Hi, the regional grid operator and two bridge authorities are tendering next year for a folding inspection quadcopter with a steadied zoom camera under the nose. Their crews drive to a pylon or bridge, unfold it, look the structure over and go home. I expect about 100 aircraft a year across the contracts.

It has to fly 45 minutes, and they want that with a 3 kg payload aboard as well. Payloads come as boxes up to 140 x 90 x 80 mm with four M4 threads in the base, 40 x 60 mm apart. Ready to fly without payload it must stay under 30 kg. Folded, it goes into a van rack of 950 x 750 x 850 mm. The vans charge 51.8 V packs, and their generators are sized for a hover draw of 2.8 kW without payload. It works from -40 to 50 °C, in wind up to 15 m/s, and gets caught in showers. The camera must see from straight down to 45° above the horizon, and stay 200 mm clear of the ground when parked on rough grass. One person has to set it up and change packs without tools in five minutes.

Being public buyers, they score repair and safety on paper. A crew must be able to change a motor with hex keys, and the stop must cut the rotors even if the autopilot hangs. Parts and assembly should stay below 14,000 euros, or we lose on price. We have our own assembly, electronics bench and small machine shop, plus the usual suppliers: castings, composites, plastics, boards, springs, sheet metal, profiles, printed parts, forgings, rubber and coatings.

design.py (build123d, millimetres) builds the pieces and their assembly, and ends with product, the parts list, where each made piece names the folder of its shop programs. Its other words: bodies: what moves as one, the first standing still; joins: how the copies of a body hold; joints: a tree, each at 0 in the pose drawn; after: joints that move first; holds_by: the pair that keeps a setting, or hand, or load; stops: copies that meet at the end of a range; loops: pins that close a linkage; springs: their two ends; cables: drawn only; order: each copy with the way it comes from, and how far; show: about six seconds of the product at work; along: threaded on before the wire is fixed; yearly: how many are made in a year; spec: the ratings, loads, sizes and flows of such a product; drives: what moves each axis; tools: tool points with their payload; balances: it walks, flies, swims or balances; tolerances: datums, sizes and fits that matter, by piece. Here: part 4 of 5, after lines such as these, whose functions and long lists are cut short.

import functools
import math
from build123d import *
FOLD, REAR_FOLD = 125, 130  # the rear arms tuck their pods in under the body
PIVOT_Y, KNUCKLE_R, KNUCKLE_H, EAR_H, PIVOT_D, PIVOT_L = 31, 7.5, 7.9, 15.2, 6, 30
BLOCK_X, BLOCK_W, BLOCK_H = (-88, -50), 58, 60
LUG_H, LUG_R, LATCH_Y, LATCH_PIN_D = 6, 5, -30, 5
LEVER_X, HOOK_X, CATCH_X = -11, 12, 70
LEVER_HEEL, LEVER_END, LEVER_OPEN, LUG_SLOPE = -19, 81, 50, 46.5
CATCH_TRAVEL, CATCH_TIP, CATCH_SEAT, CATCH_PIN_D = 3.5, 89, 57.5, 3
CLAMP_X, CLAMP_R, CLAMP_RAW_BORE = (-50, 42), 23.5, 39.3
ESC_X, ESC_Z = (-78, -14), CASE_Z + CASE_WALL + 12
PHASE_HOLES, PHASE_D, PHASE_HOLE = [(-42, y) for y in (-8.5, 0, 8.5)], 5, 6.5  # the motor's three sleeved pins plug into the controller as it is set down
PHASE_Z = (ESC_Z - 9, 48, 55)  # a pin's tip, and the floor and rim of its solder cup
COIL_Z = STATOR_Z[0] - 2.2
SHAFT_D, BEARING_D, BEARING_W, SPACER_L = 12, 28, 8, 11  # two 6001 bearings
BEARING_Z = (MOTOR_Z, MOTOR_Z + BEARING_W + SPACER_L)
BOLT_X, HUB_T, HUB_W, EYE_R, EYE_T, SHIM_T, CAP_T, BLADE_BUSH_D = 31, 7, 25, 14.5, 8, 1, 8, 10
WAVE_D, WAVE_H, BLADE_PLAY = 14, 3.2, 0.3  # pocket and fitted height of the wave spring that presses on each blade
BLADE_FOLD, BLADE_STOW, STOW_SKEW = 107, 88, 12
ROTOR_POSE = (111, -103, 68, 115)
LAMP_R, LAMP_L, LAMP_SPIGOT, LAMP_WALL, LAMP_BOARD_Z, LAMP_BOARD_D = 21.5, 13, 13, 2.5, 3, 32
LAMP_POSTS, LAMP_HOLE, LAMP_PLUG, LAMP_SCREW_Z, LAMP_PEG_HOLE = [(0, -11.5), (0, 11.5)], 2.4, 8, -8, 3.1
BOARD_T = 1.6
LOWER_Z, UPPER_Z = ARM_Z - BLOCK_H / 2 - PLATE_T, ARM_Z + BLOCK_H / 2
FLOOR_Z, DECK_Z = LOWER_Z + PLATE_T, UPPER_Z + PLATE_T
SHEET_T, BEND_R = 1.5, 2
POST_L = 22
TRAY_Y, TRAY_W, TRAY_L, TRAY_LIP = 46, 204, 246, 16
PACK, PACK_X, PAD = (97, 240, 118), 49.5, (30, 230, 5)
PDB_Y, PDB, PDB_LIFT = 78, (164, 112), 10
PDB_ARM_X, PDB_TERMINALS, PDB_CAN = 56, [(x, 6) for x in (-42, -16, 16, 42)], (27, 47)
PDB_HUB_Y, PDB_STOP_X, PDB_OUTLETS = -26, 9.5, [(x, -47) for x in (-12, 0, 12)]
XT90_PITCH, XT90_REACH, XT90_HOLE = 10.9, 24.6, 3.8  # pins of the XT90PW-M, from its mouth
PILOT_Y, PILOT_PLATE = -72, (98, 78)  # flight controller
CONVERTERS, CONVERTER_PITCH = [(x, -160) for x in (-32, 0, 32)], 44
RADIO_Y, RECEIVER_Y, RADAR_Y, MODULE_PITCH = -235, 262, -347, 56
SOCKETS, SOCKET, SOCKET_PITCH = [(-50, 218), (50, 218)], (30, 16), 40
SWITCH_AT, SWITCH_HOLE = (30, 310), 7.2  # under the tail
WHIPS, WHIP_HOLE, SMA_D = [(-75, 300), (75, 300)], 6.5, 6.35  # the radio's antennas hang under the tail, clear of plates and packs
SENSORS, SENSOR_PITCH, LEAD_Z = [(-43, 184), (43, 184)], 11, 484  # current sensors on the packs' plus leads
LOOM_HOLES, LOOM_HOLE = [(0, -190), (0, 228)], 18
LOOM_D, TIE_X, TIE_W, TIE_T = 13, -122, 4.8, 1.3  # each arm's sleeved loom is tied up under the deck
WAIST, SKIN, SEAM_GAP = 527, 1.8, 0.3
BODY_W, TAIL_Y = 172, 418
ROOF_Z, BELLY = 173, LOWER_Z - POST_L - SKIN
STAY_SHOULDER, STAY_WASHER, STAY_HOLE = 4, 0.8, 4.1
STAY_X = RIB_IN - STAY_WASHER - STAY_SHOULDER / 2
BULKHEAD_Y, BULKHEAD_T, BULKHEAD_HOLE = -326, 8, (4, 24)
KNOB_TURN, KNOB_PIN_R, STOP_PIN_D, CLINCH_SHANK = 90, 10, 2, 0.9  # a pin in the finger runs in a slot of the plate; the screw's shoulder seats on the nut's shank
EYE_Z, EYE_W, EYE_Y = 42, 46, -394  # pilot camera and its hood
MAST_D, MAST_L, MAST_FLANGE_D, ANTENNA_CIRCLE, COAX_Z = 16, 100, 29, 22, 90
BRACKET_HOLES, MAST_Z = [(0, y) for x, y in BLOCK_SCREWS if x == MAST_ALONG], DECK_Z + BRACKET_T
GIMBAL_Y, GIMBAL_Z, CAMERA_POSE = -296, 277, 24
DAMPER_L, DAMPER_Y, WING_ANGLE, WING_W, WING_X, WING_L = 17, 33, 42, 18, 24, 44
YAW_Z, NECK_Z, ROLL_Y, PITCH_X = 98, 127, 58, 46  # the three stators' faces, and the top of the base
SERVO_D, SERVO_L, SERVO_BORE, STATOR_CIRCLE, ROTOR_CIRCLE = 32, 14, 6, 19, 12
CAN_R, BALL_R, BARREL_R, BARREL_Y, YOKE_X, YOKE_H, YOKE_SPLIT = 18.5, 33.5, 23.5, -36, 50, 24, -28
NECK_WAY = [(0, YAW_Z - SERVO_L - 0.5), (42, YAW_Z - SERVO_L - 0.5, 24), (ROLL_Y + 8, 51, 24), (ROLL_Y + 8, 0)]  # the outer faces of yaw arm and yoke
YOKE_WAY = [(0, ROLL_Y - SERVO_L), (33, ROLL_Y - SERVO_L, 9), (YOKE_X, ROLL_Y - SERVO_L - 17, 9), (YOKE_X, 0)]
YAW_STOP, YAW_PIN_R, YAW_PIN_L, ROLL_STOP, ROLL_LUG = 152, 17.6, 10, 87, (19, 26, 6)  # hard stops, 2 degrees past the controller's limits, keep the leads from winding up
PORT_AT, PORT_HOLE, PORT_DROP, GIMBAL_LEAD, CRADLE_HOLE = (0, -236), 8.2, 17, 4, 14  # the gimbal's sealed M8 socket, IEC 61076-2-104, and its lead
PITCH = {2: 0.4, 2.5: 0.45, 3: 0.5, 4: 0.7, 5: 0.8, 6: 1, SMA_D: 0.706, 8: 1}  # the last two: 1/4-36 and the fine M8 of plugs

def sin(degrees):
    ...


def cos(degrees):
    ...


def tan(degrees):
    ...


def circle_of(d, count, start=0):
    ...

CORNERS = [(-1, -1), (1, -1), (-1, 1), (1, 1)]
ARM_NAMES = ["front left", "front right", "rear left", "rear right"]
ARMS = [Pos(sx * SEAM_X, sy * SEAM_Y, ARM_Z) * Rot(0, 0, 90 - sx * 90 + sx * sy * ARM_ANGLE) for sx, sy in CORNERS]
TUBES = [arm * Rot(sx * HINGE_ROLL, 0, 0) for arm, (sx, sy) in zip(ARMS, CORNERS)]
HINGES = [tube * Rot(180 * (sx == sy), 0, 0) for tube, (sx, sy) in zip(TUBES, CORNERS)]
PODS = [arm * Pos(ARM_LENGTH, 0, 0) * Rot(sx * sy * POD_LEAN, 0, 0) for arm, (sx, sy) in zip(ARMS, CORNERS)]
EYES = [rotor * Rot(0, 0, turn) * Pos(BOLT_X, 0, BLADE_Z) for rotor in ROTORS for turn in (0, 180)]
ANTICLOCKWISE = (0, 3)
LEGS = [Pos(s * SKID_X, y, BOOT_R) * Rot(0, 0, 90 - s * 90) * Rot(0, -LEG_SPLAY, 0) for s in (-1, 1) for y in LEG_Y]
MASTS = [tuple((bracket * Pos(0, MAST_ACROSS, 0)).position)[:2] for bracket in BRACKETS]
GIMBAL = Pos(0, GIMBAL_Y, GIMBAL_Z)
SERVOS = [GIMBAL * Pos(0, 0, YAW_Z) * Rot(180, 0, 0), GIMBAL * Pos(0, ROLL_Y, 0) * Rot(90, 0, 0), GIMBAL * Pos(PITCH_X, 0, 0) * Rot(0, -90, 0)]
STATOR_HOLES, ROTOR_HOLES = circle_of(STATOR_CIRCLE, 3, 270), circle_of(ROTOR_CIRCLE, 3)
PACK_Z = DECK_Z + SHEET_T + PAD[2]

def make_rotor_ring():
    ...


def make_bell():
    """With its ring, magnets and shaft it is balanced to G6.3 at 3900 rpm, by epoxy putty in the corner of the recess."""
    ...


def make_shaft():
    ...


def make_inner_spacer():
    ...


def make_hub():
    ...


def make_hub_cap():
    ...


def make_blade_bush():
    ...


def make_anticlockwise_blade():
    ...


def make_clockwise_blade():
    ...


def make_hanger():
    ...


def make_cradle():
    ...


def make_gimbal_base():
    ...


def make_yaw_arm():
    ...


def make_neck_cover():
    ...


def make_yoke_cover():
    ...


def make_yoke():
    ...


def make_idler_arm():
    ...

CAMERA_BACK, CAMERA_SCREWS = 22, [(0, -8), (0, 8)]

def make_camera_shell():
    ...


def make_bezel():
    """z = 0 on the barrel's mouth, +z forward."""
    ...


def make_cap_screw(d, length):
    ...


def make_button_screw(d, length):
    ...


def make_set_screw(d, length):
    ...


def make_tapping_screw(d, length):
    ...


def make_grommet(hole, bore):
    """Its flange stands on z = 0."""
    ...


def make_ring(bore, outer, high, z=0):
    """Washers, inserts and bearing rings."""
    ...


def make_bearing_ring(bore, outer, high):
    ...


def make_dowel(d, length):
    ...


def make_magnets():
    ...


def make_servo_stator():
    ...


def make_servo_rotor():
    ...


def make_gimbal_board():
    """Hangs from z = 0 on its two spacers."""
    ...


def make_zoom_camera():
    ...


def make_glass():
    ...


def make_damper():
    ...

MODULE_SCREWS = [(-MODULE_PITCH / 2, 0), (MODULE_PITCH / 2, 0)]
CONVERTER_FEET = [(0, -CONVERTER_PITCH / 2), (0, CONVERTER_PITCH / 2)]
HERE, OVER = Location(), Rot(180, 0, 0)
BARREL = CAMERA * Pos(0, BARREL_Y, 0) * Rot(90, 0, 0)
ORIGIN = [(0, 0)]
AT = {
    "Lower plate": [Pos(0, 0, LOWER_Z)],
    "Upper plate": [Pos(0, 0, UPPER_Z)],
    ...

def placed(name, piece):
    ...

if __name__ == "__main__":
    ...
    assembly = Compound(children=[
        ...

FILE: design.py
        *placed("Lamp screw, nylon patch", make_set_screw(3, 6)),  # Lamp screw, nylon patch
        *placed("Motor bearing inner ring", make_bearing_ring(SHAFT_D, 17.1, BEARING_W)),  # Motor bearing inner ring
        *placed("Inner spacer", make_inner_spacer()),  # Inner spacer
        *placed("Motor shaft", make_shaft()),  # Motor shaft
        *placed("Shaft washer", make_ring(5.3, 15, 1.2)),  # Shaft washer
        *placed("Shaft screw, thread lock", make_button_screw(5, 12)),  # Shaft screw, thread lock
        *placed("Motor bell", make_bell()),  # Motor bell
        *placed("Rotor ring", make_rotor_ring()),  # Rotor ring
        *placed("Rotor magnets", make_magnets()),  # Rotor magnets
        *placed("Propeller hub", make_hub()),  # Propeller hub
        *placed("Hub screw, thread lock", make_cap_screw(4, 10)),  # Hub screw, thread lock
        *placed("Hub cap", make_hub_cap()),  # Hub cap
        *placed("Blade bush", make_blade_bush()),  # Blade bush
        *placed("Blade washer", make_ring(BLADE_BUSH_D + 0.2, 22, SHIM_T)),  # Blade washer
        *placed("Blade spring washer", make_ring(BLADE_BUSH_D + 0.3, WAVE_D - 0.6, WAVE_H)),  # Blade spring washer
        *placed("Blade bolt, thread lock", make_button_screw(6, 25)),  # Blade bolt, thread lock
        *placed("Anticlockwise blade", make_anticlockwise_blade()),  # Anticlockwise blade
        *placed("Clockwise blade", make_clockwise_blade()),  # Clockwise blade
        *placed("Gimbal hanger", make_hanger()),  # Gimbal hanger
        *placed("Gimbal grommet", make_grommet(CRADLE_HOLE, GIMBAL_LEAD)),  # Gimbal grommet
        *placed("Gimbal damper", make_damper()),  # Gimbal damper
        *placed("Upper damper screw, thread lock", make_button_screw(3, 6)),  # Upper damper screw, thread lock
        *placed("Lower damper screw, thread lock", make_button_screw(3, 6)),  # Lower damper screw, thread lock
        *placed("Gimbal cradle", make_cradle()),  # Gimbal cradle
        *placed("Cradle screw, thread lock", make_cap_screw(2.5, 6)),  # Cradle screw, thread lock
        *placed("Gimbal controller", make_gimbal_board()),  # Gimbal controller
        *placed("Gimbal board screw, nylon patch", make_cap_screw(2, 6)),  # Gimbal board screw, nylon patch
        *placed("Gimbal base", make_gimbal_base()),  # Gimbal base
        *placed("Gimbal motor stator", make_servo_stator()),  # Gimbal motor stator
        *placed("Gimbal motor rotor", make_servo_rotor()),  # Gimbal motor rotor
        *placed("Stator screw, nylon patch", make_cap_screw(2, 6)),  # Stator screw, nylon patch
        *placed("Rotor screw, nylon patch", make_cap_screw(2, 6)),  # Rotor screw, nylon patch
        *placed("Yaw arm", make_yaw_arm()),  # Yaw arm
        *placed("Yaw stop pin", make_dowel(STOP_PIN_D, YAW_PIN_L)),  # Yaw stop pin
        *placed("Neck cover", make_neck_cover()),  # Neck cover
        *placed("Yoke cover", make_yoke_cover()),  # Yoke cover
        *placed("Roll yoke", make_yoke()),  # Roll yoke
        *placed("Idler arm", make_idler_arm()),  # Idler arm
        *placed("Idler screw", make_tapping_screw(2.2, 9.5)),  # Idler screw
        *placed("Idler bearing outer ring", make_bearing_ring(24.3, 32, 7)),  # Idler bearing outer ring
        *placed("Idler bearing inner ring", make_bearing_ring(20, 23.8, 7)),  # Idler bearing inner ring
        *placed("Camera shell", make_camera_shell()),  # Camera shell
        *placed("Zoom camera", make_zoom_camera()),  # Zoom camera
        *placed("Camera screw, nylon patch", make_cap_screw(2, 6)),  # Camera screw, nylon patch
        *placed("Lens bezel", make_bezel()),  # Lens bezel
        *placed("Lens window", make_glass()),  # Lens window
    ])


# ================================================================ The product

def copies(*names, part=0, of=1):
    """The copies of these pieces; with part and of, those of one arm, side or axis."""
    return [f"{name}-{k + 1}" for name in names for k in range(len(AT[name])) if k * of // len(AT[name]) == part]


def place_of(copy):
    name, _, number = copy.rpartition("-")
    return AT[name][int(number) - 1]


def point(frame, x=0, y=0, z=0):
    return [round(v, 3) for v in (frame * Pos(x, y, z)).position]


def way(frame, x=0, y=0, z=1):
    return [round(v, 5) for v in ((frame * Pos(x, y, z)).position - frame.position).normalized()]


def fit(names, travel, side=(0, 0, 1)):
    """Steps that bring these copies in from one side of their own frames."""
    steps = {}
    for copy in names:
        steps.setdefault(tuple(way(place_of(copy), *side)), []).append(copy)
    return [{"put": same, "from": list(direction), "travel": travel} for direction, same in steps.items()]


def first(*names):
    return [{"put": list(names)}]


def group(name, steps, direction, travel):
    """What is built aside, and then put on as one."""
    return [{"group": name, "steps": steps}, {"put": ["@" + name], "from": direction, "travel": travel}]


ABOVE, BELOW, OUTWARD, INWARD, FORWARD, AFT = (0, 0, 1), (0, 0, -1), (1, 0, 0), (-1, 0, 0), (0, -1, 0), (0, 1, 0)
ROOTS = ["Left root-1", "Right root-1", "Left root-2", "Right root-2"]
SLEEVES, FOLDS = copies("Arm sleeve", "Rear arm sleeve"), (FOLD, FOLD, REAR_FOLD, REAR_FOLD)
BLADES = [copies("Anticlockwise blade" if k in ANTICLOCKWISE else "Clockwise blade", part=k // 2, of=2) for k in range(4)]
ARM_PIECES = ("Pivot bush", "Sleeve screw, thread lock", "Cross pin", "Hook pin", "Hook screw, thread lock", "Arm tube", "Tube plug", "Pod clamp", "Clamp screw, thread lock", "Controller case", "Speed controller", "Case lid", "Lid screw, thread lock",
              "Pod lock screw, thread lock", "Stack screw, thread lock", "Phase pin", "Phase sleeve", "Motor base", "Motor stator", "Motor bearing outer ring", "Outer spacer", "Lamp cap", "Lamp board", "Lamp board screw", "Lamp screw, nylon patch")
ROTOR_PIECES = ("Motor bell", "Motor bearing inner ring", "Inner spacer", "Motor shaft", "Shaft washer", "Shaft screw, thread lock", "Rotor ring", "Rotor magnets", "Propeller hub",
                "Hub screw, thread lock", "Hub cap", "Blade bush", "Blade washer", "Blade spring washer", "Blade bolt, thread lock")


def arm_bodies(k, name):
    return {f"{name} arm": [SLEEVES[k], *copies(*ARM_PIECES, part=k, of=4)], f"{name} lever": copies("Latch lever", "Lever pin", "Catch pin", "Catch spring", part=k, of=4), f"{name} catch": [f"Safety catch-{k + 1}"],
            f"{name} rotor": copies(*ROTOR_PIECES, part=k, of=4), f"{name} blade a": BLADES[k][:1], f"{name} blade b": BLADES[k][1:]}


def stowed(k, name):
    """The rotor square to its arm and both blades laid along the tube, turned a little to pass the shell."""
    side = math.copysign(1, ROTOR_POSE[k])
    return {f"{name} rotor": side * 90 + CORNERS[k][0] * STOW_SKEW - ROTOR_POSE[k], f"{name} blade a": side * BLADE_STOW, f"{name} blade b": -side * BLADE_STOW}


def arm_joints(k, name):
    hinge, n = HINGES[k], k + 1
    return [
        # the hook holds the open arm; folded, it is held by the friction of the pivot's bushes
        {"name": f"{name} fold", "type": "hinge", "on": "frame", "moves": f"{name} arm", "at": point(hinge, 0, PIVOT_Y), "axis": way(hinge), "range": [0, FOLDS[k]],
         "after": {f"{name} catch": CATCH_TRAVEL, f"{name} lever": LEVER_OPEN, **stowed(k, name)}, "holds_by": [f"Latch lever-{n}", f"Hook pin-{n}"]},
        {"name": f"{name} lever", "type": "hinge", "on": "frame", "moves": f"{name} lever", "at": point(hinge, LEVER_X, LATCH_Y), "axis": way(hinge, *BELOW), "range": [0, LEVER_OPEN],
         "after": {f"{name} catch": CATCH_TRAVEL}, "holds_by": [f"Safety catch-{n}", SLEEVES[k]]},
        {"name": f"{name} catch", "type": "slide", "on": f"{name} lever", "moves": f"{name} catch", "at": point(hinge, CATCH_X, LATCH_Y), "axis": way(hinge, *OUTWARD), "range": [0, CATCH_TRAVEL]},
        {"name": f"{name} rotor", "type": "hinge", "on": f"{name} arm", "moves": f"{name} rotor", "at": point(PODS[k], z=BEARING_Z[1]), "axis": way(PODS[k])},
        *[{"name": f"{name} blade {letter}", "type": "hinge", "on": f"{name} rotor", "moves": f"{name} blade {letter}", "at": point(EYES[2 * k + i]), "axis": way(PODS[k]),
           "range": [-BLADE_FOLD, BLADE_FOLD], "holds_by": [f"Blade washer-{4 * k + 2 * i + 2}", BLADES[k][i]]} for i, letter in enumerate("ab")]]


def arm_stops(k, name):
    n = k + 1
    return [*[{"joint": f"{name} fold", "at": at, "between": [SLEEVES[k], ROOTS[k]]} for at in (0, FOLDS[k])],
            {"joint": f"{name} lever", "at": 0, "between": [f"Latch lever-{n}", f"Hook pin-{n}"]}, {"joint": f"{name} lever", "at": LEVER_OPEN, "between": [f"Latch lever-{n}", ROOTS[k]]},
            *[{"joint": f"{name} catch", "at": at, "between": [f"Safety catch-{n}", f"Catch pin-{n}"]} for at in (0, CATCH_TRAVEL)],
            *[{"joint": f"{name} blade {letter}", "at": at, "between": [blade, f"Hub cap-{n}"]} for letter, blade in zip("ab", BLADES[k]) for at in (-BLADE_FOLD, BLADE_FOLD)]]


def arm_joins(k):
    # the speed controller is potted in its case, and plugs are held by their contacts' springs and come out by hand
    # the bearings' seats, k5 and K7, are drawn size on size
    in_sleeve = [("Pivot bush", "press"), ("Cross pin", "press"), ("Arm tube", "clamp"), ("Arm tube", "glue")]
    pairs = [("Lever pin", "Latch lever", "press"), ("Catch pin", "Latch lever", "press"),
             ("Arm tube", "Pod clamp", "clamp"), ("Tube plug", "Arm tube", "glue"), ("Speed controller", "Controller case", "glue"),
             ("Phase sleeve", "Motor base", "glue"), ("Motor stator", "Motor base", "glue"),
             ("Motor bearing outer ring", "Motor base", "press"), ("Motor bearing inner ring", "Motor shaft", "press"), ("Motor shaft", "Motor bell", "press"),
             ("Rotor ring", "Motor bell", "press"), ("Rotor ring", "Motor bell", "glue"), ("Rotor magnets", "Rotor ring", "glue"), ("Arm plug", "Arm socket", "press")]
    sleeved = zip(*(copies(piece, part=k, of=4) for piece in ("Phase pin", "Phase sleeve")))
    return [*[[copy, SLEEVES[k], how] for piece, how in in_sleeve for copy in copies(piece, part=k, of=4)],
            *[[copy, f"{holder}-{k + 1}", how] for piece, holder, how in pairs for copy in copies(piece, part=k, of=4)], *[[pin, other, "press"] for pin, sleeve_ in sleeved for other in (sleeve_, f"Speed controller-{k + 1}")]]


def arm_order(k, name):
    def own(*names):
        return copies(*names, part=k, of=4)

    pod, hinge = PODS[k], HINGES[k]
    outer, inner, spacers, plugs = own("Motor bearing outer ring"), own("Motor bearing inner ring"), own("Inner spacer"), own("Tube plug")
    bell = [*first(*own("Motor bell")), *fit(own("Rotor ring"), 10, BELOW), *fit(own("Rotor magnets"), 25, BELOW), *fit(own("Motor shaft"), 50), *fit(spacers[1:], 42, BELOW)]
    motor = [*first(*own("Motor base")), *fit(own("Motor stator"), 25), *fit(own("Phase sleeve"), 15, BELOW), *fit(own("Phase pin"), 20, BELOW),
             *fit([outer[1], inner[1]], 32, BELOW), *fit(own("Outer spacer"), 25, BELOW), *fit(spacers[:1], 25, BELOW),
             *fit([outer[0], inner[0]], 12, BELOW), *group(f"{name} bell", bell, way(pod), 35), *fit(own("Shaft washer"), 10, BELOW), *fit(own("Shaft screw, thread lock"), 15)]
    lamp = [*first(*own("Lamp cap")), *fit(own("Lamp board"), 20, BELOW), *fit(own("Lamp board screw"), 25)]
    unit = [*first(*own("Pod clamp")), *fit(own("Controller case"), 10), *fit(own("Speed controller"), 20), *fit(own("Case lid"), 15), *fit(own("Lid screw, thread lock"), 20),
            *group(f"{name} motor", motor, way(pod), 20), *fit(own("Stack screw, thread lock"), 60), *group(f"{name} lamp", lamp, way(pod, *OUTWARD), 20), *fit(own("Lamp screw, nylon patch"), 10)]
    tube = [*first(*own("Arm tube")), *fit(plugs[:1], 40, BELOW), *fit(plugs[1:], 80)]
    arm = [*first(SLEEVES[k]), *fit(own("Pivot bush"), 20), *fit(own("Hook pin"), 35), *fit(own("Hook screw, thread lock"), 10), *group(f"{name} tube", tube, way(hinge, *OUTWARD), 65), *fit(own("Cross pin"), 10),
           *fit(own("Sleeve screw, thread lock"), 35), *group(f"{name} pod", unit, way(pod, *OUTWARD), 120), *fit(own("Pod lock screw, thread lock"), 10), *fit(own("Clamp screw, thread lock"), 45)]
    catch = [*first(*own("Safety catch")), *fit(own("Catch spring"), 35)]
    return [*group(f"{name} arm", arm, way(hinge, *OUTWARD), 40), *fit(own("Pivot bolt"), 45), *[step for washer in own("Pivot spring washer") for step in fit([washer], 12, BELOW)], *fit(own("Pivot nut"), 12),
            {"put": own("Latch lever"), "turn": {"at": point(hinge, LEVER_X, LATCH_Y), "axis": way(hinge, *BELOW), "angle": 35}, "from": way(hinge, 0, -1, 0), "travel": 25},
            *fit(own("Lever pin"), 30), *group(f"{name} catch", catch, way(hinge, *OUTWARD), 35), *fit(own("Catch pin"), 30)]


def propeller_order(k):
    def own(*names):
        return copies(*names, part=k, of=4)

    return [*fit(own("Propeller hub"), 10), *fit(own("Hub screw, thread lock"), 20), *fit(own("Blade washer")[::2], 10), *fit(own("Blade bush"), 15), *fit(BLADES[k], 30),
            *fit(own("Blade washer")[1::2], 10), *fit(own("Blade spring washer"), 10), *fit(own("Hub cap"), 15), *fit(own("Blade bolt, thread lock"), 30)]


def gear_order(k):
    def own(*names):
        return copies(*names, part=k, of=2)

    steps = [*first(*own("Skid")), *fit(own("Tee half")[1::2], 25), *fit(own("Leg"), 45), *fit(own("Tee half")[::2], 25), *fit(own("Tee screw"), 30), *fit(own("Tee bolt"), 50),
             *fit(own("Tee nut"), 20), *fit(own("Skid boot"), 50, BELOW)]
    return [*group(f"landing gear {k + 1}", steps, way(LEGS[2 * k], *BELOW), 60), *fit(own("Leg bolt"), 50), *fit(own("Leg nut"), 15)]


def gimbal_order():
    def own(k, *names):
        return copies(*names, part=k, of=3)

    def motor(k, travel, side):
        return [{"put": own(k, "Gimbal motor stator", "Gimbal motor rotor"), "from": way(SERVOS[k], *side), "travel": travel}]

    bezel = [*first("Lens bezel-1"), *fit(["Lens window-1"], 10, BELOW)]
    camera = [*first("Camera shell-1"), *motor(2, 10, BELOW), *fit(own(2, "Rotor screw, nylon patch"), 85), *fit(["Zoom camera-1"], 65, (0, -1, 0)), *fit(copies("Camera screw, nylon patch"), 15), *group("bezel", bezel, way(BARREL), 10)]
    cradle = [*first("Gimbal cradle-1"), *fit(["Gimbal grommet-1"], 8), *fit(["Gimbal controller-1"], 20, BELOW), *fit(copies("Gimbal board screw, nylon patch"), 10)]
    return [*first("Gimbal base-1"), *fit(["Yaw stop pin-1"], 8, BELOW), *motor(0, 10, ABOVE), *fit(own(0, "Stator screw, nylon patch"), 35), *fit(["Yaw arm-1"], 20, BELOW), *fit(own(0, "Rotor screw, nylon patch"), 20),
            *motor(1, 20, ABOVE), *fit(own(1, "Stator screw, nylon patch"), 15), *fit(["Roll yoke-1"], 20, (0, -1, 0)), *fit(own(1, "Rotor screw, nylon patch"), 15),
            *group("camera", camera, list(INWARD), 100), *fit(own(2, "Stator screw, nylon patch"), 10), *fit(copies("Idler bearing outer ring", "Idler bearing inner ring"), 12),
            *fit(["Idler arm-1"], 15, INWARD), *fit(copies("Idler screw"), 35), *fit(["Neck cover-1"], 8, (0, 1, 1)), *fit(["Yoke cover-1"], 10, (1, 1, 0)),
            *group("cradle", cradle, list(ABOVE), 40), *fit(copies("Cradle screw, thread lock"), 12)]


def beam_order(k):
    return group(f"beam {k + 1}", [*first(f"Side beam-{k + 1}"), *fit(copies("Beam nut", part=k, of=2), 8)], list(ABOVE), 30)


def stay_bracket_order(k):
    return group(f"stay bracket {k + 1}", [*first(f"Stay bracket-{k + 1}"), *fit(copies("Stay bracket nut", part=k, of=2), 8)], list(ABOVE), 30)


def through_chin(name, out):
    return [{"put": [copy], "path": [[s * out, 0, 0], [0, -27, -10], [-s * (out + 45), 0, 0], [0, 0, -125], [s * 28, 0, 0], [0, -200, 0]]} for s, copy in zip((-1, 1), copies(name, part=1, of=2))]


def through_deck(k):
    sy = CORNERS[k][1]
    return {"put": [f"Arm plug-{k + 1}"], "path": [[0, sy * 14, 0], [0, 0, 15], [0, -sy * 32, 0], [0, 0, 200]]}


def antenna_order(k):
    steps = [*first(f"Antenna mast-{k + 1}"), *fit([f"Antenna-{k + 1}"], 10), *fit(copies("Antenna screw, nylon patch", part=k, of=2), 12)]
    return group(f"antenna {k + 1}", steps, list(ABOVE), 30)


def above(*names, travel=30):
    """One step for each of these pieces, from the +z of its own frame."""
    return [step for name in names for step in fit(copies(name), travel)]


def below(*names, travel=30):
    return [step for name in names for step in fit(copies(name), travel, BELOW)]


BOARD_STEPS = [*first("Power board-1"), *above("Arm socket")]
DECK_STEPS = [*first("Upper plate-1"), *above("Shell lug", "Lug screw, thread lock", "Radio", "Satellite receiver", "Deck grommet", "Pack socket", "Deck screw, thread lock"), *below("Current sensor", "Leg block"),
              *stay_bracket_order(0), *stay_bracket_order(1), *above("Sensor screw, nylon patch", "Block screw, thread lock", "Stay bracket screw, thread lock")]
BELLY_STEPS = [*first("Lower shell-1"), *below("Safety switch", "Antenna socket", "Gimbal socket"), *above("Switch nut", "Antenna nut", "Gimbal socket nut")]
LATCH_STEPS = [*first("Latch plate-1"), *above("Latch nut")]
HOOD_STEPS = [*first("Upper shell-1"), *above("Left cowl", "Right cowl", "Hatch seal", travel=50), *above("Coax grommet"), *fit(["Splash bulkhead-1"], 140, (0, -1, 0)), *group("latch plate", LATCH_STEPS, list(ABOVE), 10)]
LID_STEPS = [*first("Hatch-1"), *fit(["Hatch hinge-1"], 40, (0, 1, -1)), *fit(copies("Hatch rib"), 40, (1, -1, 0)), *fit(["Cross rib-1"], 30, (0, -1, 0)), *below("Hatch grip"), *above("Grip screw", "Strike"),
             *fit(copies("Hatch stay"), 40, (0, -1, 0)), *fit(copies("Stay washer", of=2), 30, FORWARD), *fit(copies("Stay screw, nylon patch", of=2), 20), *fit(copies("Stay nut", of=2), 20)]
NOSE_STEPS = [*first("Nose panel-1"), *above("Foot insert", "Chin insert", travel=8), *below("Pilot camera"), *group("hatch", LID_STEPS, list(ABOVE), 30), *above("Hatch pin", travel=85), *above("Hinge cap")]
HANGER_STEPS = [*first("Gimbal hanger-1"), *below("Gimbal damper"), *above("Upper damper screw, thread lock")]
ORDER = [
    *first("Lower plate-1"), *below("Belly post"), *above("Post screw, thread lock"), *beam_order(0), *beam_order(1),
    *[{"put": [root], "from": list(ABOVE), "travel": 30} for root in ROOTS], *above("Lower root screw, thread lock", "Standoff", "Lower frame screw, thread lock"),
    *above("Converter 5 V", "Converter 12 V", "Radar", "Controller damper", "Floor screw, nylon patch", "Controller plate", "Controller screw, thread lock", "Flight controller", "Board spacer", "Spacer screw, nylon patch"),
    *group("power board", BOARD_STEPS, list(ABOVE), 60), *above("Board screw, nylon patch"),
    *group("deck", DECK_STEPS, list(ABOVE), 60), *below("Root dowel"), *above("Upper root screw, thread lock", "Upper frame screw, thread lock", "Mast bracket", "Bracket screw, thread lock"),
    *group("lower shell", BELLY_STEPS, list(BELOW), 140), *below("Payload rack", "Belly washer"), *group("hanger", HANGER_STEPS, list(BELOW), 30), *above("Belly screw, nylon patch", travel=45),
    *below("Leg socket", travel=60), *above("Socket screw, thread lock", travel=80), *gear_order(0), *gear_order(1),
    # each arm's loom is fed through its root, and plugged in and tied through the deck's windows
    *[step for k, name in enumerate(ARM_NAMES) for step in arm_order(k, name)], *map(through_deck, range(4)), *[{"put": [tie], "in_place": "tied"} for tie in copies("Loom tie")],
    *above("Battery tray", "Tray screw, thread lock", "Pack pad", "Battery pack", "Pack plug"),
    # the packs' straps are threaded through the tray before it is screwed down, and buckled here; cables go in with the pieces that they join
    *[{"put": [strap], "in_place": "threaded"} for strap in copies("Battery strap", "Payload strap")],
    *group("upper shell", HOOD_STEPS, list(ABOVE), 160), *group("nose", NOSE_STEPS, list(ABOVE), 160), *above("Foot screw, thread lock"),
    *through_chin("Stay washer", -0.2), *through_chin("Stay screw, nylon patch", -20), *through_chin("Stay nut", 8),
    *group("knob", [*first("Hatch knob-1"), *below("Knob pin")], list(ABOVE), 30), *above("Knob spring washer", "Knob screw, nylon patch"),
    *fit(["Chin panel-1"], 70, (0, -1, 0)), *above("Chin screw, nylon patch", "Side rail", "Rail screw, nylon patch", "Tail screw, nylon patch"),
    *group("gimbal", gimbal_order(), list(BELOW), 50), *above("Lower damper screw, thread lock", travel=12), *antenna_order(0), *antenna_order(1), *above("Mast screw, thread lock", travel=15),
    *above("Gimbal plug", "Radio antenna", travel=10), *[step for k in range(4) for step in propeller_order(k)]]

JOINS = [
    *[join for k in range(4) for join in arm_joins(k)],
    *[[nut, f"{sheet}-{k + 1}", "press"] for nuts, sheet in (("Beam nut", "Side beam"), ("Stay bracket nut", "Stay bracket")) for k in range(2) for nut in copies(nuts, part=k, of=2)],
    # grommets snap in behind a lip, and pack plugs are held by their contacts' springs and come out by hand
    *[[grommet, plate, "press"] for grommet, plate in zip(copies("Deck grommet", "Coax grommet", "Gimbal grommet"), ("Upper plate-1", "Upper plate-1", "Upper shell-1", "Upper shell-1", "Gimbal cradle-1"))],
    *[[dowel, ROOTS[k // 2 % 4], "press"] for k, dowel in enumerate(copies("Root dowel"))],
    *[[socket, "Power board-1", "solder"] for socket in copies("Arm socket")],
    *[[f"{a}-{n}", f"{b}-{n}", how] for n in (1, 2) for a, b, how in (("Pack plug", "Pack socket", "press"), ("Hinge cap", "Hatch pin", "press"))],
    # straps are buckled, the flight controller sits on foam tape, inserts are melted in, and the idler bearing is a push fit by hand on its stub
    *[[copy, holder, how] for names, holder, how in (
        (["Pack pad"], "Battery tray-1", "glue"), (["Battery strap"], "Battery pack-1", "tie"), (["Battery strap"], "Battery pack-2", "tie"), (["Payload strap"], "Payload rack-1", "tie"),
        (["Flight controller"], "Controller plate-1", "glue"), (["Left cowl", "Right cowl", "Hatch seal", "Splash bulkhead", "Latch plate"], "Upper shell-1", "glue"), (["Latch nut"], "Latch plate-1", "press"),
        (["Loom tie"], "Upper plate-1", "tie"), (["Knob pin"], "Hatch knob-1", "press"), (["Yaw stop pin"], "Gimbal base-1", "press"), (["Neck cover"], "Yaw arm-1", "glue"), (["Yoke cover"], "Roll yoke-1", "glue"),
        (["Hatch hinge", "Hatch rib", "Cross rib", "Strike"], "Hatch-1", "glue"), (["Pilot camera", "Hatch pin"], "Nose panel-1", "glue"),
        (["Foot insert", "Chin insert"], "Nose panel-1", "press"), (["Lens window"], "Lens bezel-1", "glue"), (["Lens bezel"], "Camera shell-1", "glue"), (["Idler bearing inner ring"], "Camera shell-1", "press"),
        (["Idler bearing outer ring"], "Idler arm-1", "glue")) for copy in copies(*names)],
    *[[boot, f"Skid-{k + 1}", "press"] for k in range(2) for boot in copies("Skid boot", part=k, of=2)]]


def lead(d, colour, *stations):
    return {"d": d, "finish": f"{colour} rubber", "through": list(stations)}


def via(frame, at, direction, body="frame"):
    return [body, point(frame, *at), way(frame, *direction)]


def by(at, direction):
    return via(HERE, at, direction)


def arm_cables(k, name):
    (sx, sy), arm, tube, pod, body = CORNERS[k], ARMS[k], TUBES[k], PODS[k], f"{name} arm"
    z = FLOOR_Z + PDB_LIFT + BOARD_T + 5.3

    def coil(start):
        """Three loose turns in the tube, which give the 56 mm that the fold takes."""
        radius, lay = 11, 90
        return [via(tube, (85 + lay * a / 360, radius * cos(start + a), radius * sin(start + a)), (lay / math.tau, -radius * sin(start + a), radius * cos(start + a)), body) for a in range(0, 1081, 90)]

    def over_hinge(y, high):
        return [*[via(arm, (TIE_X + x, y, high + (BLOCK_H - LOOM_D) / 2), OUTWARD) for x in (-TIE_W, TIE_W)], via(tube, (-30, y, high), OUTWARD), via(tube, (55, y, high), OUTWARD, body)]

    def through_arm(y, high, end, radius):
        return [*over_hinge(y, high), *coil(math.degrees(math.atan2(high, y))), via(tube, (400, 2 * y, 2 * high), OUTWARD, body),
                via(pod, (0, end, 17.5 - radius), OUTWARD, body), via(pod, (radius, end, 17.5), ABOVE, body), via(pod, (0, end, 17.5 + radius), INWARD, body), via(pod, (ESC_X[1], end, 17.5 + radius), INWARD, body)]

    cables = [lead(LOOM_D - 0.6, "black", *over_hinge(0, 0))]  # a braided sleeve round the three leads
    for side, colour in ((1, "black"), (-1, "red")):
        x = sx * PDB_ARM_X - sy * side * XT90_PITCH / 2
        out = [by((x, PDB_Y + sy * (PDB[1] / 2 + 16), z), (0, sy, 0))] + ([by((x + sx * 10, -60, z), (0, -1, 0)), by((x + sx * 10, -150, z + 6), (0, -1, 0))] if sy < 0 else [])
        cables.append(lead(5.5, colour, *out, *through_arm(side * 2.85, 0, side * 4.5, 17.5)))
    can = [by((sx * PDB_CAN[0], PDB_Y + sy * PDB_CAN[1], z - 1), ABOVE), by((sx * (PDB_CAN[0] + 16), PDB_Y + sy * (PDB_CAN[1] + 12), z + 26 - 12 * (sy > 0)), (sx, sy, 0))]
    can += [by((sx * 66, -60, z + 26), (0, -1, 0)), by((sx * 66, -150, z + 24), (0, -1, 0))] if sy < 0 else [by((sx * 74, 172, z + 22), (sx, 1.5, 0))]
    return [*cables, lead(3, "grey", *can, *through_arm(0, 3.3, 0, 12.5)),
            *[lead(4, "black", via(pod, (x, y, PHASE_Z[1]), ABOVE, body), via(pod, (x, y, COIL_Z), ABOVE, body)) for x, y in PHASE_HOLES],
            *[lead(1.1, colour, via(pod, (ESC_X[1], y, 38.5), OUTWARD, body), via(pod, (20, y, 20), BELOW, body), via(pod, (32, y, LAMP_PLUG), OUTWARD, body),
                   via(pod, (CLAMP_X[1] + LAMP_BOARD_Z - BOARD_T, y, LAMP_PLUG), OUTWARD, body)) for y, colour in ((-0.6, "red"), (0.6, "black"))]]


def pack_cables(s):
    x, y = SOCKETS[s > 0]
    back, high = TRAY_Y + PACK[1] / 2 + 6, PACK_Z + PACK[2] - 18
    return [cable for dx, colour, terminal in ((-s * 7, "red", PDB_TERMINALS[2][0]), (s * 7, "black", PDB_TERMINALS[3][0])) for cable in (
        lead(6.5, colour, by((x + dx, back, high), (0, 1, 0)), by((x + dx, y, high - 46), BELOW), by((x + dx, y, DECK_Z + 40), BELOW)),
        lead(6.5, colour, by((x + dx, y, DECK_Z - 12), BELOW), by((x + dx, y - 20, LEAD_Z), (0, -1, 0)), by((x + dx, SENSORS[0][1] - 14, LEAD_Z), (0, -1, 0)),
             by((s * terminal, PDB_Y + PDB_TERMINALS[0][1], FLOOR_Z + PDB_LIFT + BOARD_T + 9), (0, -1, -0.4))))]


def coax(s):
    x, y = MASTS[s > 0]
    z = MAST_Z + COAX_Z
    return lead(1.8, "black", by((s * 33, RECEIVER_Y, DECK_Z + 8), (s, 0, 0)), by((s * 120, y + 6, z - 34), (s, 0, 0.8)), by((s * (BODY_W - 14), y, z - 14), (s, 0, 0)), by((s * BODY_W, y, z - 14), (s, 0, 0)),
                by((x - s * 7, y, z), (s, 0, 0.4)), by((x, y, MAST_Z + MAST_L - 4), ABOVE))


def gimbal_cables():
    wall, deep = SERVO_BORE / 2 - 0.5, YOKE_X - PITCH_X - 0.6

    def neck(x, depth):
        return [via(GIMBAL, (x, *p), (0, *d), "yaw arm") for p, d in duct_stations(NECK_WAY, depth)]

    def yoke(z, depth):
        return [via(GIMBAL, (*p, z), (*d, 0), "roll yoke") for p, d in duct_stations(YOKE_WAY, depth)]

    return [lead(1.2, "black", via(GIMBAL, (0, 0, NECK_Z - 12), BELOW), via(GIMBAL, (0, 0, YAW_Z), BELOW), *neck(0, deep - 1.4), *yoke(0, deep - 1.4), via(GIMBAL, (14.5, 0, 0), INWARD, "camera")),
            *[lead(1, colour, *stations) for a, b, colour in ((wall, 0, "red"), (-wall, 0, "black"), (0, wall, "white")) for stations in (
                [via(GIMBAL, (a, -b, NECK_Z - 12), BELOW), via(GIMBAL, (a, -b, YAW_Z - 4), BELOW)],
                [via(GIMBAL, (a, -b, YAW_Z - 5), BELOW), *neck(a / 2, deep), via(GIMBAL, (a, ROLL_Y - 5, b), FORWARD, "yaw arm")],
                [via(GIMBAL, (-b, ROLL_Y - 6, a), FORWARD, "yaw arm"), *yoke(a / 2, deep), via(GIMBAL, (PITCH_X - 9, b, a), INWARD, "roll yoke")])]]


def duct_stations(corners, depth):
    """Points and directions of a lead that lies so deep under a gimbal arm's outer face, from one motor's axis to the next."""
    top, side, turn = corners[0][1] - depth, corners[-1][0] - depth, 4
    stations = [((0, top + turn), (0, -1)), ((turn, top), (1, 0))]
    for k, (*_, radius) in enumerate(corners[1:-1]):
        a, b, c = (Vector(corner[:2]) for corner in corners[k:k + 3])
        before, after = (b - a).normalized(), (c - b).normalized()
        reach = radius * tan(before.get_angle(after) / 2)
        stations += [(tuple(b + step * direction + depth * direction.rotate(Axis.Z, -90))[:2], tuple(direction)[:2]) for step, direction in ((-reach, before), (reach, after))]
    return [*stations, ((side, turn), (0, -1)), ((side - turn, 0), (-1, 0))]


PILOT_Z = FLOOR_Z + DAMPER_L + SHEET_T + 8
PILOT_FRONT, PILOT_BACK = PILOT_Y - 22, PILOT_Y + 22
CONVERTER_FRONT, CONVERTER_BACK = CONVERTERS[0][1] - 27, CONVERTERS[0][1] + 27
SOCKET_BACK, CRADLE_TOP, STOP_PLUGS = BELLY + 12, GIMBAL_Z + NECK_Z + SHEET_T + 1.5, (PDB_Y + PDB_HUB_Y, FLOOR_Z + PDB_LIFT + BOARD_T + 4)


def to_port(x, y):
    return by((PORT_AT[0] + x, PORT_AT[1] + y, SOCKET_BACK), BELOW)


# Rails
#   51.8 V (42 to 58.8): two 14S packs in parallel, 8 AWG through AS150U plugs and a Hall sensor each to the power board; 55 A in hover, 120 A in a climb, 210 A for seconds at full speed
#     the packs take the braking current; each speed controller draws 55 A at most and lets its rotor coast above 60 V
#   12 V 8 A: converter on a 5 A fuse of the power board; gimbal, radar, radio and pilot camera
#   5 V 5 A, twice: converters on 2 A fuses; flight controller, and through it receiver, sensors and stop loop
# Loads
#   rotor motors: three plug-in phase pins from the speed controller in each pod (80 A, 150 A peak), fed by two 10 AWG leads from an XT90 socket and commanded over CAN through the board's hub
#   lamps: 12 V output of each speed controller
#   gimbal motors, with their drivers and encoders: 12 V, return and a one-wire serial bus from the gimbal controller, chained from motor to motor; zoom camera: a micro-coax loom; both through the hollow shafts
#   gimbal controller: 12 V, commands and video in one lead from the sealed socket in the belly
#   radar, radio, receiver, current sensors: ports of the flight controller; antennas: one coax each to the receiver or the radio; pilot camera: video and 12 V in one cable from the radio
#   stop: 5 V runs through the safety switch and the radio's relay, which the remote's guarded stop opens, to the speed controllers' enable inputs; without it their bridges are off, whatever CAN commands
CABLES = [
    *[cable for k, name in enumerate(ARM_NAMES) for cable in arm_cables(k, name)], *pack_cables(-1), *pack_cables(1), coax(-1), coax(1), *gimbal_cables(),
    *[lead(3, "red", by((a, PDB_Y + b, FLOOR_Z + PDB_LIFT + BOARD_T + 6), FORWARD), by((a, -20, FLOOR_Z + 7), FORWARD), by((x * 0.6, -105, FLOOR_Z + 7), FORWARD),
           by((x * 0.8, CONVERTER_BACK, FLOOR_Z + 7), FORWARD)) for (x, y), (a, b) in zip(CONVERTERS, PDB_OUTLETS)],
    *[lead(3, "orange", by((x, y + 15, FLOOR_Z + 15), ABOVE), by((x * 0.8, y + 35, PILOT_Z + 2), AFT), by((x * 0.8, PILOT_FRONT, PILOT_Z), AFT)) for x, y in CONVERTERS[::2]],
    lead(2.5, "red", by((0, CONVERTER_FRONT, FLOOR_Z + 7), FORWARD), by((0, PORT_AT[1] + 20, FLOOR_Z + 7), FORWARD), to_port(0, 1.4)),
    lead(GIMBAL_LEAD, "black", by((0, PORT_AT[1] - 12, BELLY - PORT_DROP), FORWARD), by((0, GIMBAL_Y + 14, CRADLE_TOP + 14), FORWARD), by((0, GIMBAL_Y, CRADLE_TOP), BELOW), by((0, GIMBAL_Y, GIMBAL_Z + NECK_Z - 4), BELOW)),
    lead(3, "red", by((8, CONVERTER_FRONT, FLOOR_Z + 9), FORWARD), by((24, RADAR_Y + 8.5, FLOOR_Z + 22), FORWARD)),
    lead(3, "red", by((0, CONVERTERS[1][1] - 12, FLOOR_Z + 15), ABOVE), by((3, LOOM_HOLES[0][1] + 3, UPPER_Z - 4), ABOVE), by((3, LOOM_HOLES[0][1] + 3, DECK_Z + 2), ABOVE), by((3, RADIO_Y + 29, DECK_Z + 15), FORWARD)),
    lead(3, "grey", by((-6, PILOT_FRONT, PILOT_Z), FORWARD), by((-3, LOOM_HOLES[0][1] + 20, PILOT_Z + 12), FORWARD), by((-3, LOOM_HOLES[0][1], UPPER_Z), ABOVE), by((-3, RADIO_Y + 29, DECK_Z + 15), FORWARD)),
    lead(3, "grey", by((-14, PILOT_FRONT, PILOT_Z), FORWARD), by((-24, RADAR_Y + 8.5, PILOT_Z), FORWARD)),
    lead(2, "grey", by((8, PILOT_FRONT, PILOT_Z), FORWARD), by((8, PORT_AT[1] + 36, PILOT_Z), FORWARD), to_port(1.3, -1)),
    lead(2, "blue", by((-8, RADIO_Y - 29, DECK_Z + 10), FORWARD), by((-8, GIMBAL_Y + 10, UPPER_Z - 8), BELOW), by((-1.3, PORT_AT[1] - 1, FLOOR_Z), BELOW), to_port(-1.3, -1)),
    lead(2.5, "blue", by((0, EYE_Y + 20, WAIST + EYE_Z), AFT), by((BULKHEAD_HOLE[0], BULKHEAD_Y, WAIST + BULKHEAD_HOLE[1]), AFT), by((8, RADIO_Y - 29, DECK_Z + 14), AFT)),

    *[lead(2.5, "black", by((s * 22, RADIO_Y + 29, DECK_Z + 10), AFT), by((s * 22, -172, DECK_Z + 8), AFT), by((s * 22, -110, UPPER_Z - 4), AFT), by((s * 22, 255, UPPER_Z - 4), AFT), by((x, y, SOCKET_BACK), BELOW))
      for s, (x, y) in zip((-1, 1), WHIPS)],
    lead(2.5, "white", by((-PDB_STOP_X, *STOP_PLUGS), ABOVE), by((-PDB_STOP_X, PDB_Y - 60, PILOT_Z + 24), FORWARD), by((-PDB_STOP_X, -110, PILOT_Z + 24), FORWARD), by((-14, -172, DECK_Z + 8), FORWARD),
         by((-14, RADIO_Y + 29, DECK_Z + 10), FORWARD)),
    *[lead(1.4, colour, by((PDB_STOP_X + x / 2, *STOP_PLUGS), ABOVE), by((7 + x, PDB_Y, PILOT_Z + 12), AFT), by((14 + x, 220, PILOT_Z), AFT), by((SWITCH_AT[0] + x, SWITCH_AT[1], BELLY + SKIN + 15), BELOW))
      for x, colour in ((-1.5, "white"), (1.5, "black"))],
    lead(3, "grey", by((0, PILOT_BACK, PILOT_Z), AFT), by((0, PDB_Y - 45, PILOT_Z + 4), AFT), by((0, PDB_Y + PDB_HUB_Y, FLOOR_Z + PDB_LIFT + BOARD_T + 4), BELOW)),
    lead(3, "grey", by((-10, PILOT_BACK, PILOT_Z), AFT), by((0, PDB_Y, PILOT_Z + 20), AFT), by((0, LOOM_HOLES[1][1] - 16, PILOT_Z + 20), AFT), by((0, LOOM_HOLES[1][1], UPPER_Z), ABOVE),
         by((0, RECEIVER_Y - 20, DECK_Z + 11), AFT)),
    *[lead(2, "white", by((x * 0.55, PILOT_BACK, PILOT_Z), AFT), by((x * 0.7, PDB_Y, PILOT_Z + 22), AFT), by((x, y - 6, PILOT_Z + 22), AFT)) for x, y in SENSORS]]


def made(name, material, finish, **more):
    return {name: {"folder": name.lower().replace(" ", "_"), "material": material, "finish": finish, **more}}


def bought(name, what, finish=None, grams=None, material=None, threads=None):
    return {name: {key: value for key, value in {"bought": what, "finish": finish, "grams": grams, "material": material, "threads": threads}.items() if value}}


def threads(d, places, z0, z1, male=False):
    return [{"male": male, "d": d, "pitch": PITCH[d], "from": [x, y, z0], "to": [x, y, z1]} for x, y in places]


AL, HARD_AL, SHEET_AL = "aluminium 6061-T6", "aluminium 7075-T6", "aluminium 5052-H32"
BLACK, SILVER, CARBON, BLACK_STEEL = "#1b1b1d paint", "#d4d7dc paint", "#222225 paint", "blackened steel"
MOTOR = "frameless brushless outrunner motor 96 x 16, 36 slots, 42 poles, 110 rpm/V, 52 V 4000 W"
SERVO = "hollow-shaft brushless gimbal motor 2606 with driver and magnetic encoder, 12 V 0.2 N m"
DAMPER = ("silicone ball mount 19 x 17, M3 both ends", "black rubber", 5, "silicone", threads(3, ORIGIN, 0, 6) + threads(3, ORIGIN, DAMPER_L, DAMPER_L - 6))
PIECES = [
    made("Lower plate", HARD_AL, CARBON),
    made("Upper plate", HARD_AL, "aluminium"),
    made("Side beam", SHEET_AL, "aluminium"),
    bought("Beam nut", "CLINCH M4"),
    bought("Standoff", "hex standoff M4 x 60", "aluminium", 7, AL, threads(4, ORIGIN, 0, BLOCK_H)),
    bought("Lower frame screw, thread lock", "ISO7380 M4x8", BLACK_STEEL),
    bought("Upper frame screw, thread lock", "ISO7380 M4x8", BLACK_STEEL),
    bought("Lower root screw, thread lock", "ISO7380 M4x10", BLACK_STEEL),
    bought("Upper root screw, thread lock", "ISO7380 M4x10", "stainless steel"),
    bought("Root dowel", "ISO2338 5x10", "stainless steel"),
    bought("Loom tie", "cable tie 4.8 wide", "black plastic", 1, "PA6"),
    bought("Belly post", "hex standoff M3 x 22", "aluminium", 2, AL, threads(3, ORIGIN, 0, POST_L)),
    bought("Post screw, thread lock", "ISO7380 M3x8", BLACK_STEEL),
    bought("Belly screw, nylon patch", "ISO7380 M3x8", BLACK_STEEL),
    bought("Belly washer", "ISO7089 M3"),
    made("Payload rack", SHEET_AL, BLACK),
    bought("Payload strap", "webbing strap 25 wide with buckle", "#c0281e plastic", 10, "fabric"),
    made("Power board", "FR4", "green"),
    bought("Board spacer", "hex standoff M3 x 10", "aluminium", 0.6, AL, threads(3, ORIGIN, 0, PDB_LIFT)),
    bought("Board screw, nylon patch", "ISO7380 M3x6", BLACK_STEEL),
    bought("Spacer screw, nylon patch", "ISO7380 M3x6", BLACK_STEEL),
    bought("Arm socket", "XT90PW-M board socket, 90 A", "yellow plastic", 9, "PA6"),
    bought("Arm plug", "XT90 plug, 90 A", "yellow plastic", 8, "PA6"),
    bought("Converter 5 V", "DC converter 18-100 V to 5 V 5 A", "#9aa0a8 paint", 35, AL, threads(3, CONVERTER_FEET, 0, 6)),
    bought("Converter 12 V", "DC converter 18-100 V to 12 V 8 A", "#9aa0a8 paint", 40, AL, threads(3, CONVERTER_FEET, 0, 6)),
    bought("Radar", "24 GHz obstacle radar, 1.5 to 20 m, 12 V 2 W", "dark grey plastic", 90, "PC", threads(3, MODULE_SCREWS, 0, 6)),
    bought("Floor screw, nylon patch", "ISO7380 M3x6", BLACK_STEEL),
    bought("Controller damper", *DAMPER),
    made("Controller plate", SHEET_AL, "aluminium"),
    bought("Controller screw, thread lock", "ISO7380 M3x6", BLACK_STEEL),
    bought("Flight controller", "flight controller, three inertial units, two CAN ports, 5 V 3 W", "#e0701c paint", 75, AL),
    bought("Radio", "data and video radio with stop relay, 12 V 12 W", "#3a3d42 paint", 150, AL, threads(3, MODULE_SCREWS, 0, 6)),
    bought("Satellite receiver", "dual-antenna RTK satellite receiver, 5 V 1 W", "#3a3d42 paint", 50, AL, threads(3, MODULE_SCREWS, 0, 6)),
    bought("Safety switch", "latching panel push switch M7, 24 V 1 A", "red plastic", 3, "PA6", [{"male": True, "d": 7, "pitch": 0.75, "from": [0, 0, -4], "to": [0, 0, 3]}]),
    bought("Switch nut", "panel nut M7 x 0.75", "nickel", 1, "brass C360", [{"male": False, "d": 7, "pitch": 0.75, "from": [0, 0, 0], "to": [0, 0, 2]}]),
    bought("Antenna socket", "sealed SMA bulkhead socket, 1/4-36", "brass", 5, "brass C360", threads(SMA_D, ORIGIN, -SKIN, 9, True)),
    bought("Antenna nut", "SMA panel nut, 1/4-36", "brass", 0.8, "brass C360", threads(SMA_D, ORIGIN, 0, 2)),
    bought("Radio antenna", "dipole whip antenna, SMA", "black plastic", 10, "PC", threads(SMA_D, ORIGIN, 4, 10)),
    bought("Gimbal socket", "sealed 8-pole panel connector, M8 x 1, 30 V 1.5 A", "nickel", 8, "brass C360", threads(8, ORIGIN, -SKIN, 9, True)),
    bought("Gimbal socket nut", "panel nut M8 x 1", "nickel", 1.3, "brass C360", threads(8, ORIGIN, 0, 2)),
    bought("Gimbal plug", "sealed angled 8-pole cable connector with coupling ring, M8 x 1, 30 V 1.5 A", "black plastic", 6, "PA6", threads(8, ORIGIN, 4, 10)),
    bought("Coax grommet", "sealing cable grommet for a 6 hole and a 1.8 lead", "black rubber", 0.2, "rubber EPDM"),
    bought("Deck grommet", "push-in cable grommet for an 18 hole", "black rubber", 0.8, "rubber EPDM"),
    bought("Pack socket", "AS150U anti-spark panel socket, 150 A", "black plastic", 20, "PA6", threads(3, [(-SOCKET_PITCH / 2, 0), (SOCKET_PITCH / 2, 0)], 0, 5)),
    bought("Pack plug", "AS150U anti-spark plug, 150 A", "black plastic", 20, "PA6"),
    bought("Deck screw, thread lock", "ISO7380 M3x6", BLACK_STEEL),
    bought("Current sensor", "Hall current sensor 200 A, 5 V", "blue plastic", 18, "PC", threads(3, [(-SENSOR_PITCH / 2, 0), (SENSOR_PITCH / 2, 0)], 0, -8)),
    bought("Sensor screw, nylon patch", "ISO7380 M3x8", BLACK_STEEL),
    made("Battery tray", SHEET_AL, "aluminium"),
    bought("Tray screw, thread lock", "ISO7380 M4x10", BLACK_STEEL),
    made("Pack pad", "rubber EPDM", "black rubber"),
    bought("Battery pack", "lithium battery pack 14S 51.8 V 24 Ah with protection, thermistor, heater and carrying handle", "#2c3440 plastic", 4800, "PC"),
    bought("Battery strap", "webbing battery strap 25 wide with buckle", "#c0281e plastic", 25, "fabric"),
    made("Upper shell", "ASA", SILVER),
    made("Lower shell", "ASA", SILVER),
    made("Chin panel", "PA12", "#24262c paint"),
    made("Nose panel", "PA12", BLACK),
    made("Left cowl", "PA12", SILVER),
    made("Right cowl", "PA12", SILVER),
    bought("Hatch seal", "self-adhesive hollow EPDM foam strip 6 x 3, 10 N/m at 2.1", "black rubber", 10, "foam"),
    made("Hatch", "ASA", "#0c0d12 plastic"),
    made("Hatch hinge", "PA12", BLACK),
    made("Hatch rib", "ASA", "black plastic"),
    bought("Hatch pin", "ISO2338 4x80"),
    made("Hinge cap", AL, "aluminium"),
    made("Hatch grip", "PA12", BLACK),
    bought("Grip screw", "TAPPING 2.2x9.5", BLACK_STEEL),
    made("Strike", "PA12", BLACK),
    made("Latch plate", SHEET_AL, "aluminium"),
    bought("Latch nut", "CLINCH M4"),
    made("Hatch knob", AL, "aluminium"),
    bought("Knob spring washer", "DIN137 M5"),
    bought("Knob screw, nylon patch", "precision shoulder screw 5 x 6, M4 x 5", "stainless steel", 3, "stainless steel 304", threads(4, ORIGIN, -6, -11, True)),
    bought("Knob pin", "ISO2338 2x4", "stainless steel"),
    made("Cross rib", "ASA", "black plastic"),
    made("Hatch stay", SHEET_AL, "aluminium"),
    bought("Stay screw, nylon patch", "shoulder screw 5 x 4, M4 x 8", "stainless steel", 3, "stainless steel 304", threads(4, ORIGIN, -STAY_SHOULDER, -STAY_SHOULDER - 8, True)),
    bought("Stay washer", "ISO7089 M4", "stainless steel"),
    bought("Stay nut", "ISO4032 M4", "stainless steel"),
    made("Stay bracket", SHEET_AL, "aluminium"),
    bought("Stay bracket nut", "CLINCH M4"),
    bought("Stay bracket screw, thread lock", "ISO7380 M4x8", BLACK_STEEL),
    made("Splash bulkhead", "foam", "black rubber"),
    bought("Pilot camera", "pilot camera 2 megapixel, 120 degrees, 12 V 1 W", "black plastic", 12, "PC"),
    bought("Foot insert", "INSERT M4x6"),
    bought("Foot screw, thread lock", "ISO7380 M4x8", BLACK_STEEL),
    bought("Chin insert", "INSERT M3x4"),
    bought("Chin screw, nylon patch", "ISO7380 M3x8", BLACK_STEEL),
    made("Shell lug", AL, "aluminium"),
    bought("Lug screw, thread lock", "ISO7380 M3x8", BLACK_STEEL),
    made("Side rail", AL, "aluminium"),
    bought("Rail screw, nylon patch", "ISO4762 M3x16", "stainless steel"),
    bought("Tail screw, nylon patch", "ISO7380 M3x8", "stainless steel"),
    made("Mast bracket", AL, BLACK),
    bought("Bracket screw, thread lock", "ISO7380 M4x16", "stainless steel"),
    made("Antenna mast", AL, BLACK),
    bought("Mast screw, thread lock", "ISO4762 M4x12", BLACK_STEEL),
    bought("Antenna", "helix satellite antenna, SMA", "black plastic", 20, "PC", threads(2.5, circle_of(ANTENNA_CIRCLE, 3), 0, 6)),
    bought("Antenna screw, nylon patch", "ISO4762 M2.5x8", BLACK_STEEL),
    made("Leg socket", AL, BLACK),
    made("Leg block", AL, "aluminium"),
    bought("Block screw, thread lock", "ISO7380 M3x6", BLACK_STEEL),
    bought("Socket screw, thread lock", "ISO4762 M4x70", BLACK_STEEL),
    made("Leg", HARD_AL, CARBON),
    bought("Leg bolt", "ISO4762 M4x40", BLACK_STEEL),
    bought("Leg nut", "ISO10511 M4", BLACK_STEEL),
    made("Skid", HARD_AL, CARBON),
    made("Tee half", "PA6-GF30", "black plastic"),
    bought("Tee screw", "ISO4762 M4x16", BLACK_STEEL),
    bought("Tee bolt", "ISO7380 M4x40", BLACK_STEEL),
    bought("Tee nut", "ISO10511 M4", BLACK_STEEL),
    made("Skid boot", "rubber EPDM", "black rubber"),
    made("Left root", HARD_AL, BLACK),
    made("Right root", HARD_AL, BLACK),
    made("Arm sleeve", AL, BLACK),
    made("Rear arm sleeve", AL, BLACK),
    made("Pivot bush", "phosphor bronze", "bronze"),
    bought("Pivot bolt", "ISO7379 shoulder screw 6 x 30, M5, 12.9, zinc flake", "zinc steel", 10, "alloy steel 42CrMo4", threads(5, ORIGIN, -PIVOT_L, -PIVOT_L - 9.5, True)),
    bought("Pivot spring washer", "DIN6796 conical disc spring washer M5, 1.55 free, 6.5 kN at 1.25", "zinc steel", 0.7, "spring steel"),
    bought("Pivot nut", "ISO7040 M5", BLACK_STEEL),
    bought("Sleeve screw, thread lock", "ISO4762 M4x16", BLACK_STEEL),
    bought("Cross pin", "ISO8752 spring pin 5 x 5", "stainless steel", 0.5, "stainless spring steel 301"),
    made("Hook pin", "stainless steel 420", "stainless steel"),
    bought("Hook screw, thread lock", "ISO4026 M3x5", BLACK_STEEL),
    made("Latch lever", HARD_AL, BLACK),
    bought("Lever pin", "ISO8734 hardened stainless dowel pin 5 x 22", "stainless steel", 3.4, "stainless steel 420"),
    made("Safety catch", HARD_AL, BLACK),
    bought("Catch pin", "ISO2338 3x22", "stainless steel"),
    made("Catch spring", "stainless steel 304", "stainless steel"),
    made("Arm tube", HARD_AL, CARBON),
    made("Tube plug", AL, "aluminium"),
    made("Pod clamp", AL, "aluminium"),
    bought("Clamp screw, thread lock", "ISO4762 M4x16", BLACK_STEEL),
    bought("Pod lock screw, thread lock", "ISO4026 M3x5", BLACK_STEEL),
    made("Controller case", AL, "aluminium"),
    bought("Speed controller", "potted FOC speed controller, 14S 80 A, 150 A peak, CAN, enable input", "#1f2a24 plastic", 110, "FR4"),
    made("Case lid", AL, "aluminium"),
    bought("Lid screw, thread lock", "ISO7380 M3x8", "stainless steel"),
    bought("Stack screw, thread lock", "ISO4762 M4x35", "stainless steel"),
    bought("Phase pin", "gold-plated bullet plug 5 mm, 150 A", "brass", 2.5, "brass C360"),
    bought("Phase sleeve", "silicone sleeving 5 x 0.7, as a grommet", "black rubber", 0.2, "silicone"),
    made("Motor base", AL, "aluminium"),
    bought("Motor stator", MOTOR, "copper", 410, "electrical steel M270-35A"),
    bought("Motor bearing outer ring", "BEARING 6001"),
    made("Outer spacer", AL, "aluminium"),
    made("Lamp cap", "PC", "clear"),
    made("Lamp board", "FR4", "white"),
    bought("Lamp board screw", "TAPPING 2.2x6.5", "stainless steel"),
    bought("Lamp screw, nylon patch", "ISO4026 M3x6", "stainless steel"),
    bought("Motor bearing inner ring", "BEARING 6001"),
    made("Inner spacer", "stainless steel 303", "stainless steel"),
    made("Motor shaft", "stainless steel 420", "stainless steel"),
    bought("Shaft washer", "ISO7093 large washer M5", "stainless steel", 1.5, "stainless steel 304"),
    bought("Shaft screw, thread lock", "ISO7380 M5x12", "stainless steel"),
    made("Motor bell", HARD_AL, "aluminium"),
    made("Rotor ring", "mild steel S235", "#101012 paint"),
    bought("Rotor magnets", MOTOR, "nickel", 65, "mild steel S235"),
    made("Propeller hub", HARD_AL, "aluminium"),
    bought("Hub screw, thread lock", "ISO4762 M4x10", "stainless steel"),
    made("Hub cap", HARD_AL, "aluminium"),
    made("Blade bush", "stainless steel 303", "stainless steel"),
    bought("Blade washer", "nylon thrust washer 10 x 22 x 1", "dark grey plastic", 0.35, "PA6"),
    bought("Blade spring washer", "crest-to-crest wave spring for a 14 bore and a 10 shaft, 5 free, 80 N at 3.2", "stainless steel", 0.6, "stainless steel 304"),
    bought("Blade bolt, thread lock", "ISO7380 M6x25", "stainless steel"),
    made("Anticlockwise blade", "PA6-GF30", "#1e1f23 plastic"),
    made("Clockwise blade", "PA6-GF30", "#1e1f23 plastic"),
    made("Gimbal hanger", SHEET_AL, BLACK),
    bought("Gimbal grommet", "sealing cable grommet for a 14 hole and a 4 lead", "black rubber", 0.8, "rubber EPDM"),
    bought("Gimbal damper", *DAMPER),
    bought("Upper damper screw, thread lock", "ISO7380 M3x6", BLACK_STEEL),
    bought("Lower damper screw, thread lock", "ISO7380 M3x6", BLACK_STEEL),
    made("Gimbal cradle", SHEET_AL, BLACK),
    bought("Cradle screw, thread lock", "ISO4762 M2.5x6", BLACK_STEEL),
    bought("Gimbal controller", "three-axis gimbal controller, 12 V 5 W", "green plastic", 9, "FR4", threads(2, circle_of(24, 2), 0, -6)),
    bought("Gimbal board screw, nylon patch", "ISO4762 M2x6", BLACK_STEEL),
    made("Gimbal base", AL, BLACK),
    bought("Gimbal motor stator", SERVO, BLACK, 24, AL, threads(2, STATOR_HOLES, 0, 5)),
    bought("Gimbal motor rotor", SERVO, BLACK, 16, AL, threads(2, ROTOR_HOLES, SERVO_L, SERVO_L - 4)),
    bought("Stator screw, nylon patch", "ISO4762 M2x6", BLACK_STEEL),
    bought("Rotor screw, nylon patch", "ISO4762 M2x6", BLACK_STEEL),
    made("Yaw arm", "PA12", BLACK),
    bought("Yaw stop pin", "ISO2338 2x10", "stainless steel"),
    made("Neck cover", "PA12", BLACK),
    made("Yoke cover", "PA12", BLACK),
    made("Roll yoke", "PA12", BLACK),
    made("Idler arm", "PA12", BLACK),
    bought("Idler screw", "TAPPING 2.2x9.5", BLACK_STEEL),
    bought("Idler bearing outer ring", "BEARING 6804"),
    bought("Idler bearing inner ring", "BEARING 6804"),
    made("Camera shell", "PA12", BLACK),
    bought("Zoom camera", "10x zoom camera block with gyro, 12 V 3 W", "#2a2c33 plastic", 75, "PC", [{"male": False, "d": 2, "pitch": PITCH[2], "from": [x, CAMERA_BACK, z], "to": [x, CAMERA_BACK - 5, z]} for x, z in CAMERA_SCREWS]),
    bought("Camera screw, nylon patch", "ISO4762 M2x6", BLACK_STEEL),
    made("Lens bezel", AL, BLACK),
    bought("Lens window", "optical glass window 26 x 1.5", "clear", 2, "glass"),
]

TURN = [1 if k in ANTICLOCKWISE else -1 for k in range(4)]


def spun(turns):
    return {f"{name} rotor": 360 * turns * TURN[k] for k, name in enumerate(ARM_NAMES)}


def each(joint, value):
    return {f"{name} {joint}": value for name in ARM_NAMES}


STAYS = {"left stay": -STAY_X, "right stay": STAY_X}
STOWED = {joint: value + spun(11).get(joint, 0) for k, name in enumerate(ARM_NAMES) for joint, value in stowed(k, name).items()}

product = {
    "name": "Folding inspection quadcopter drone",
    "yearly": 100,
    "pieces": {name: piece for entry in PIECES for name, piece in entry.items()},
    "bodies": {
        "frame": ["Lower plate-1"],
        **{body: names for k, name in enumerate(ARM_NAMES) for body, names in arm_bodies(k, name).items()},
        "hatch": [*copies("Hatch", "Hatch hinge", "Hatch rib", "Cross rib", "Hatch grip", "Grip screw", "Strike"), *copies("Stay screw, nylon patch", "Stay washer", "Stay nut", of=2)],
        **{body: [stay] for body, stay in zip(STAYS, copies("Hatch stay"))},
        "hatch knob": ["Hatch knob-1", "Knob pin-1"],
        "yaw arm": ["Yaw arm-1", "Neck cover-1", *copies("Gimbal motor rotor", "Rotor screw, nylon patch", part=0, of=3), *copies("Gimbal motor stator", "Stator screw, nylon patch", part=1, of=3)],
        "roll yoke": [*copies("Roll yoke", "Yoke cover", "Idler arm", "Idler screw", "Idler bearing outer ring"), *copies("Gimbal motor rotor", "Rotor screw, nylon patch", part=1, of=3),
                      *copies("Gimbal motor stator", "Stator screw, nylon patch", part=2, of=3)],
        "camera": [*copies("Camera shell", "Zoom camera", "Camera screw, nylon patch", "Lens bezel", "Lens window", "Idler bearing inner ring"), *copies("Gimbal motor rotor", "Rotor screw, nylon patch", part=2, of=3)]},
    "joins": JOINS,
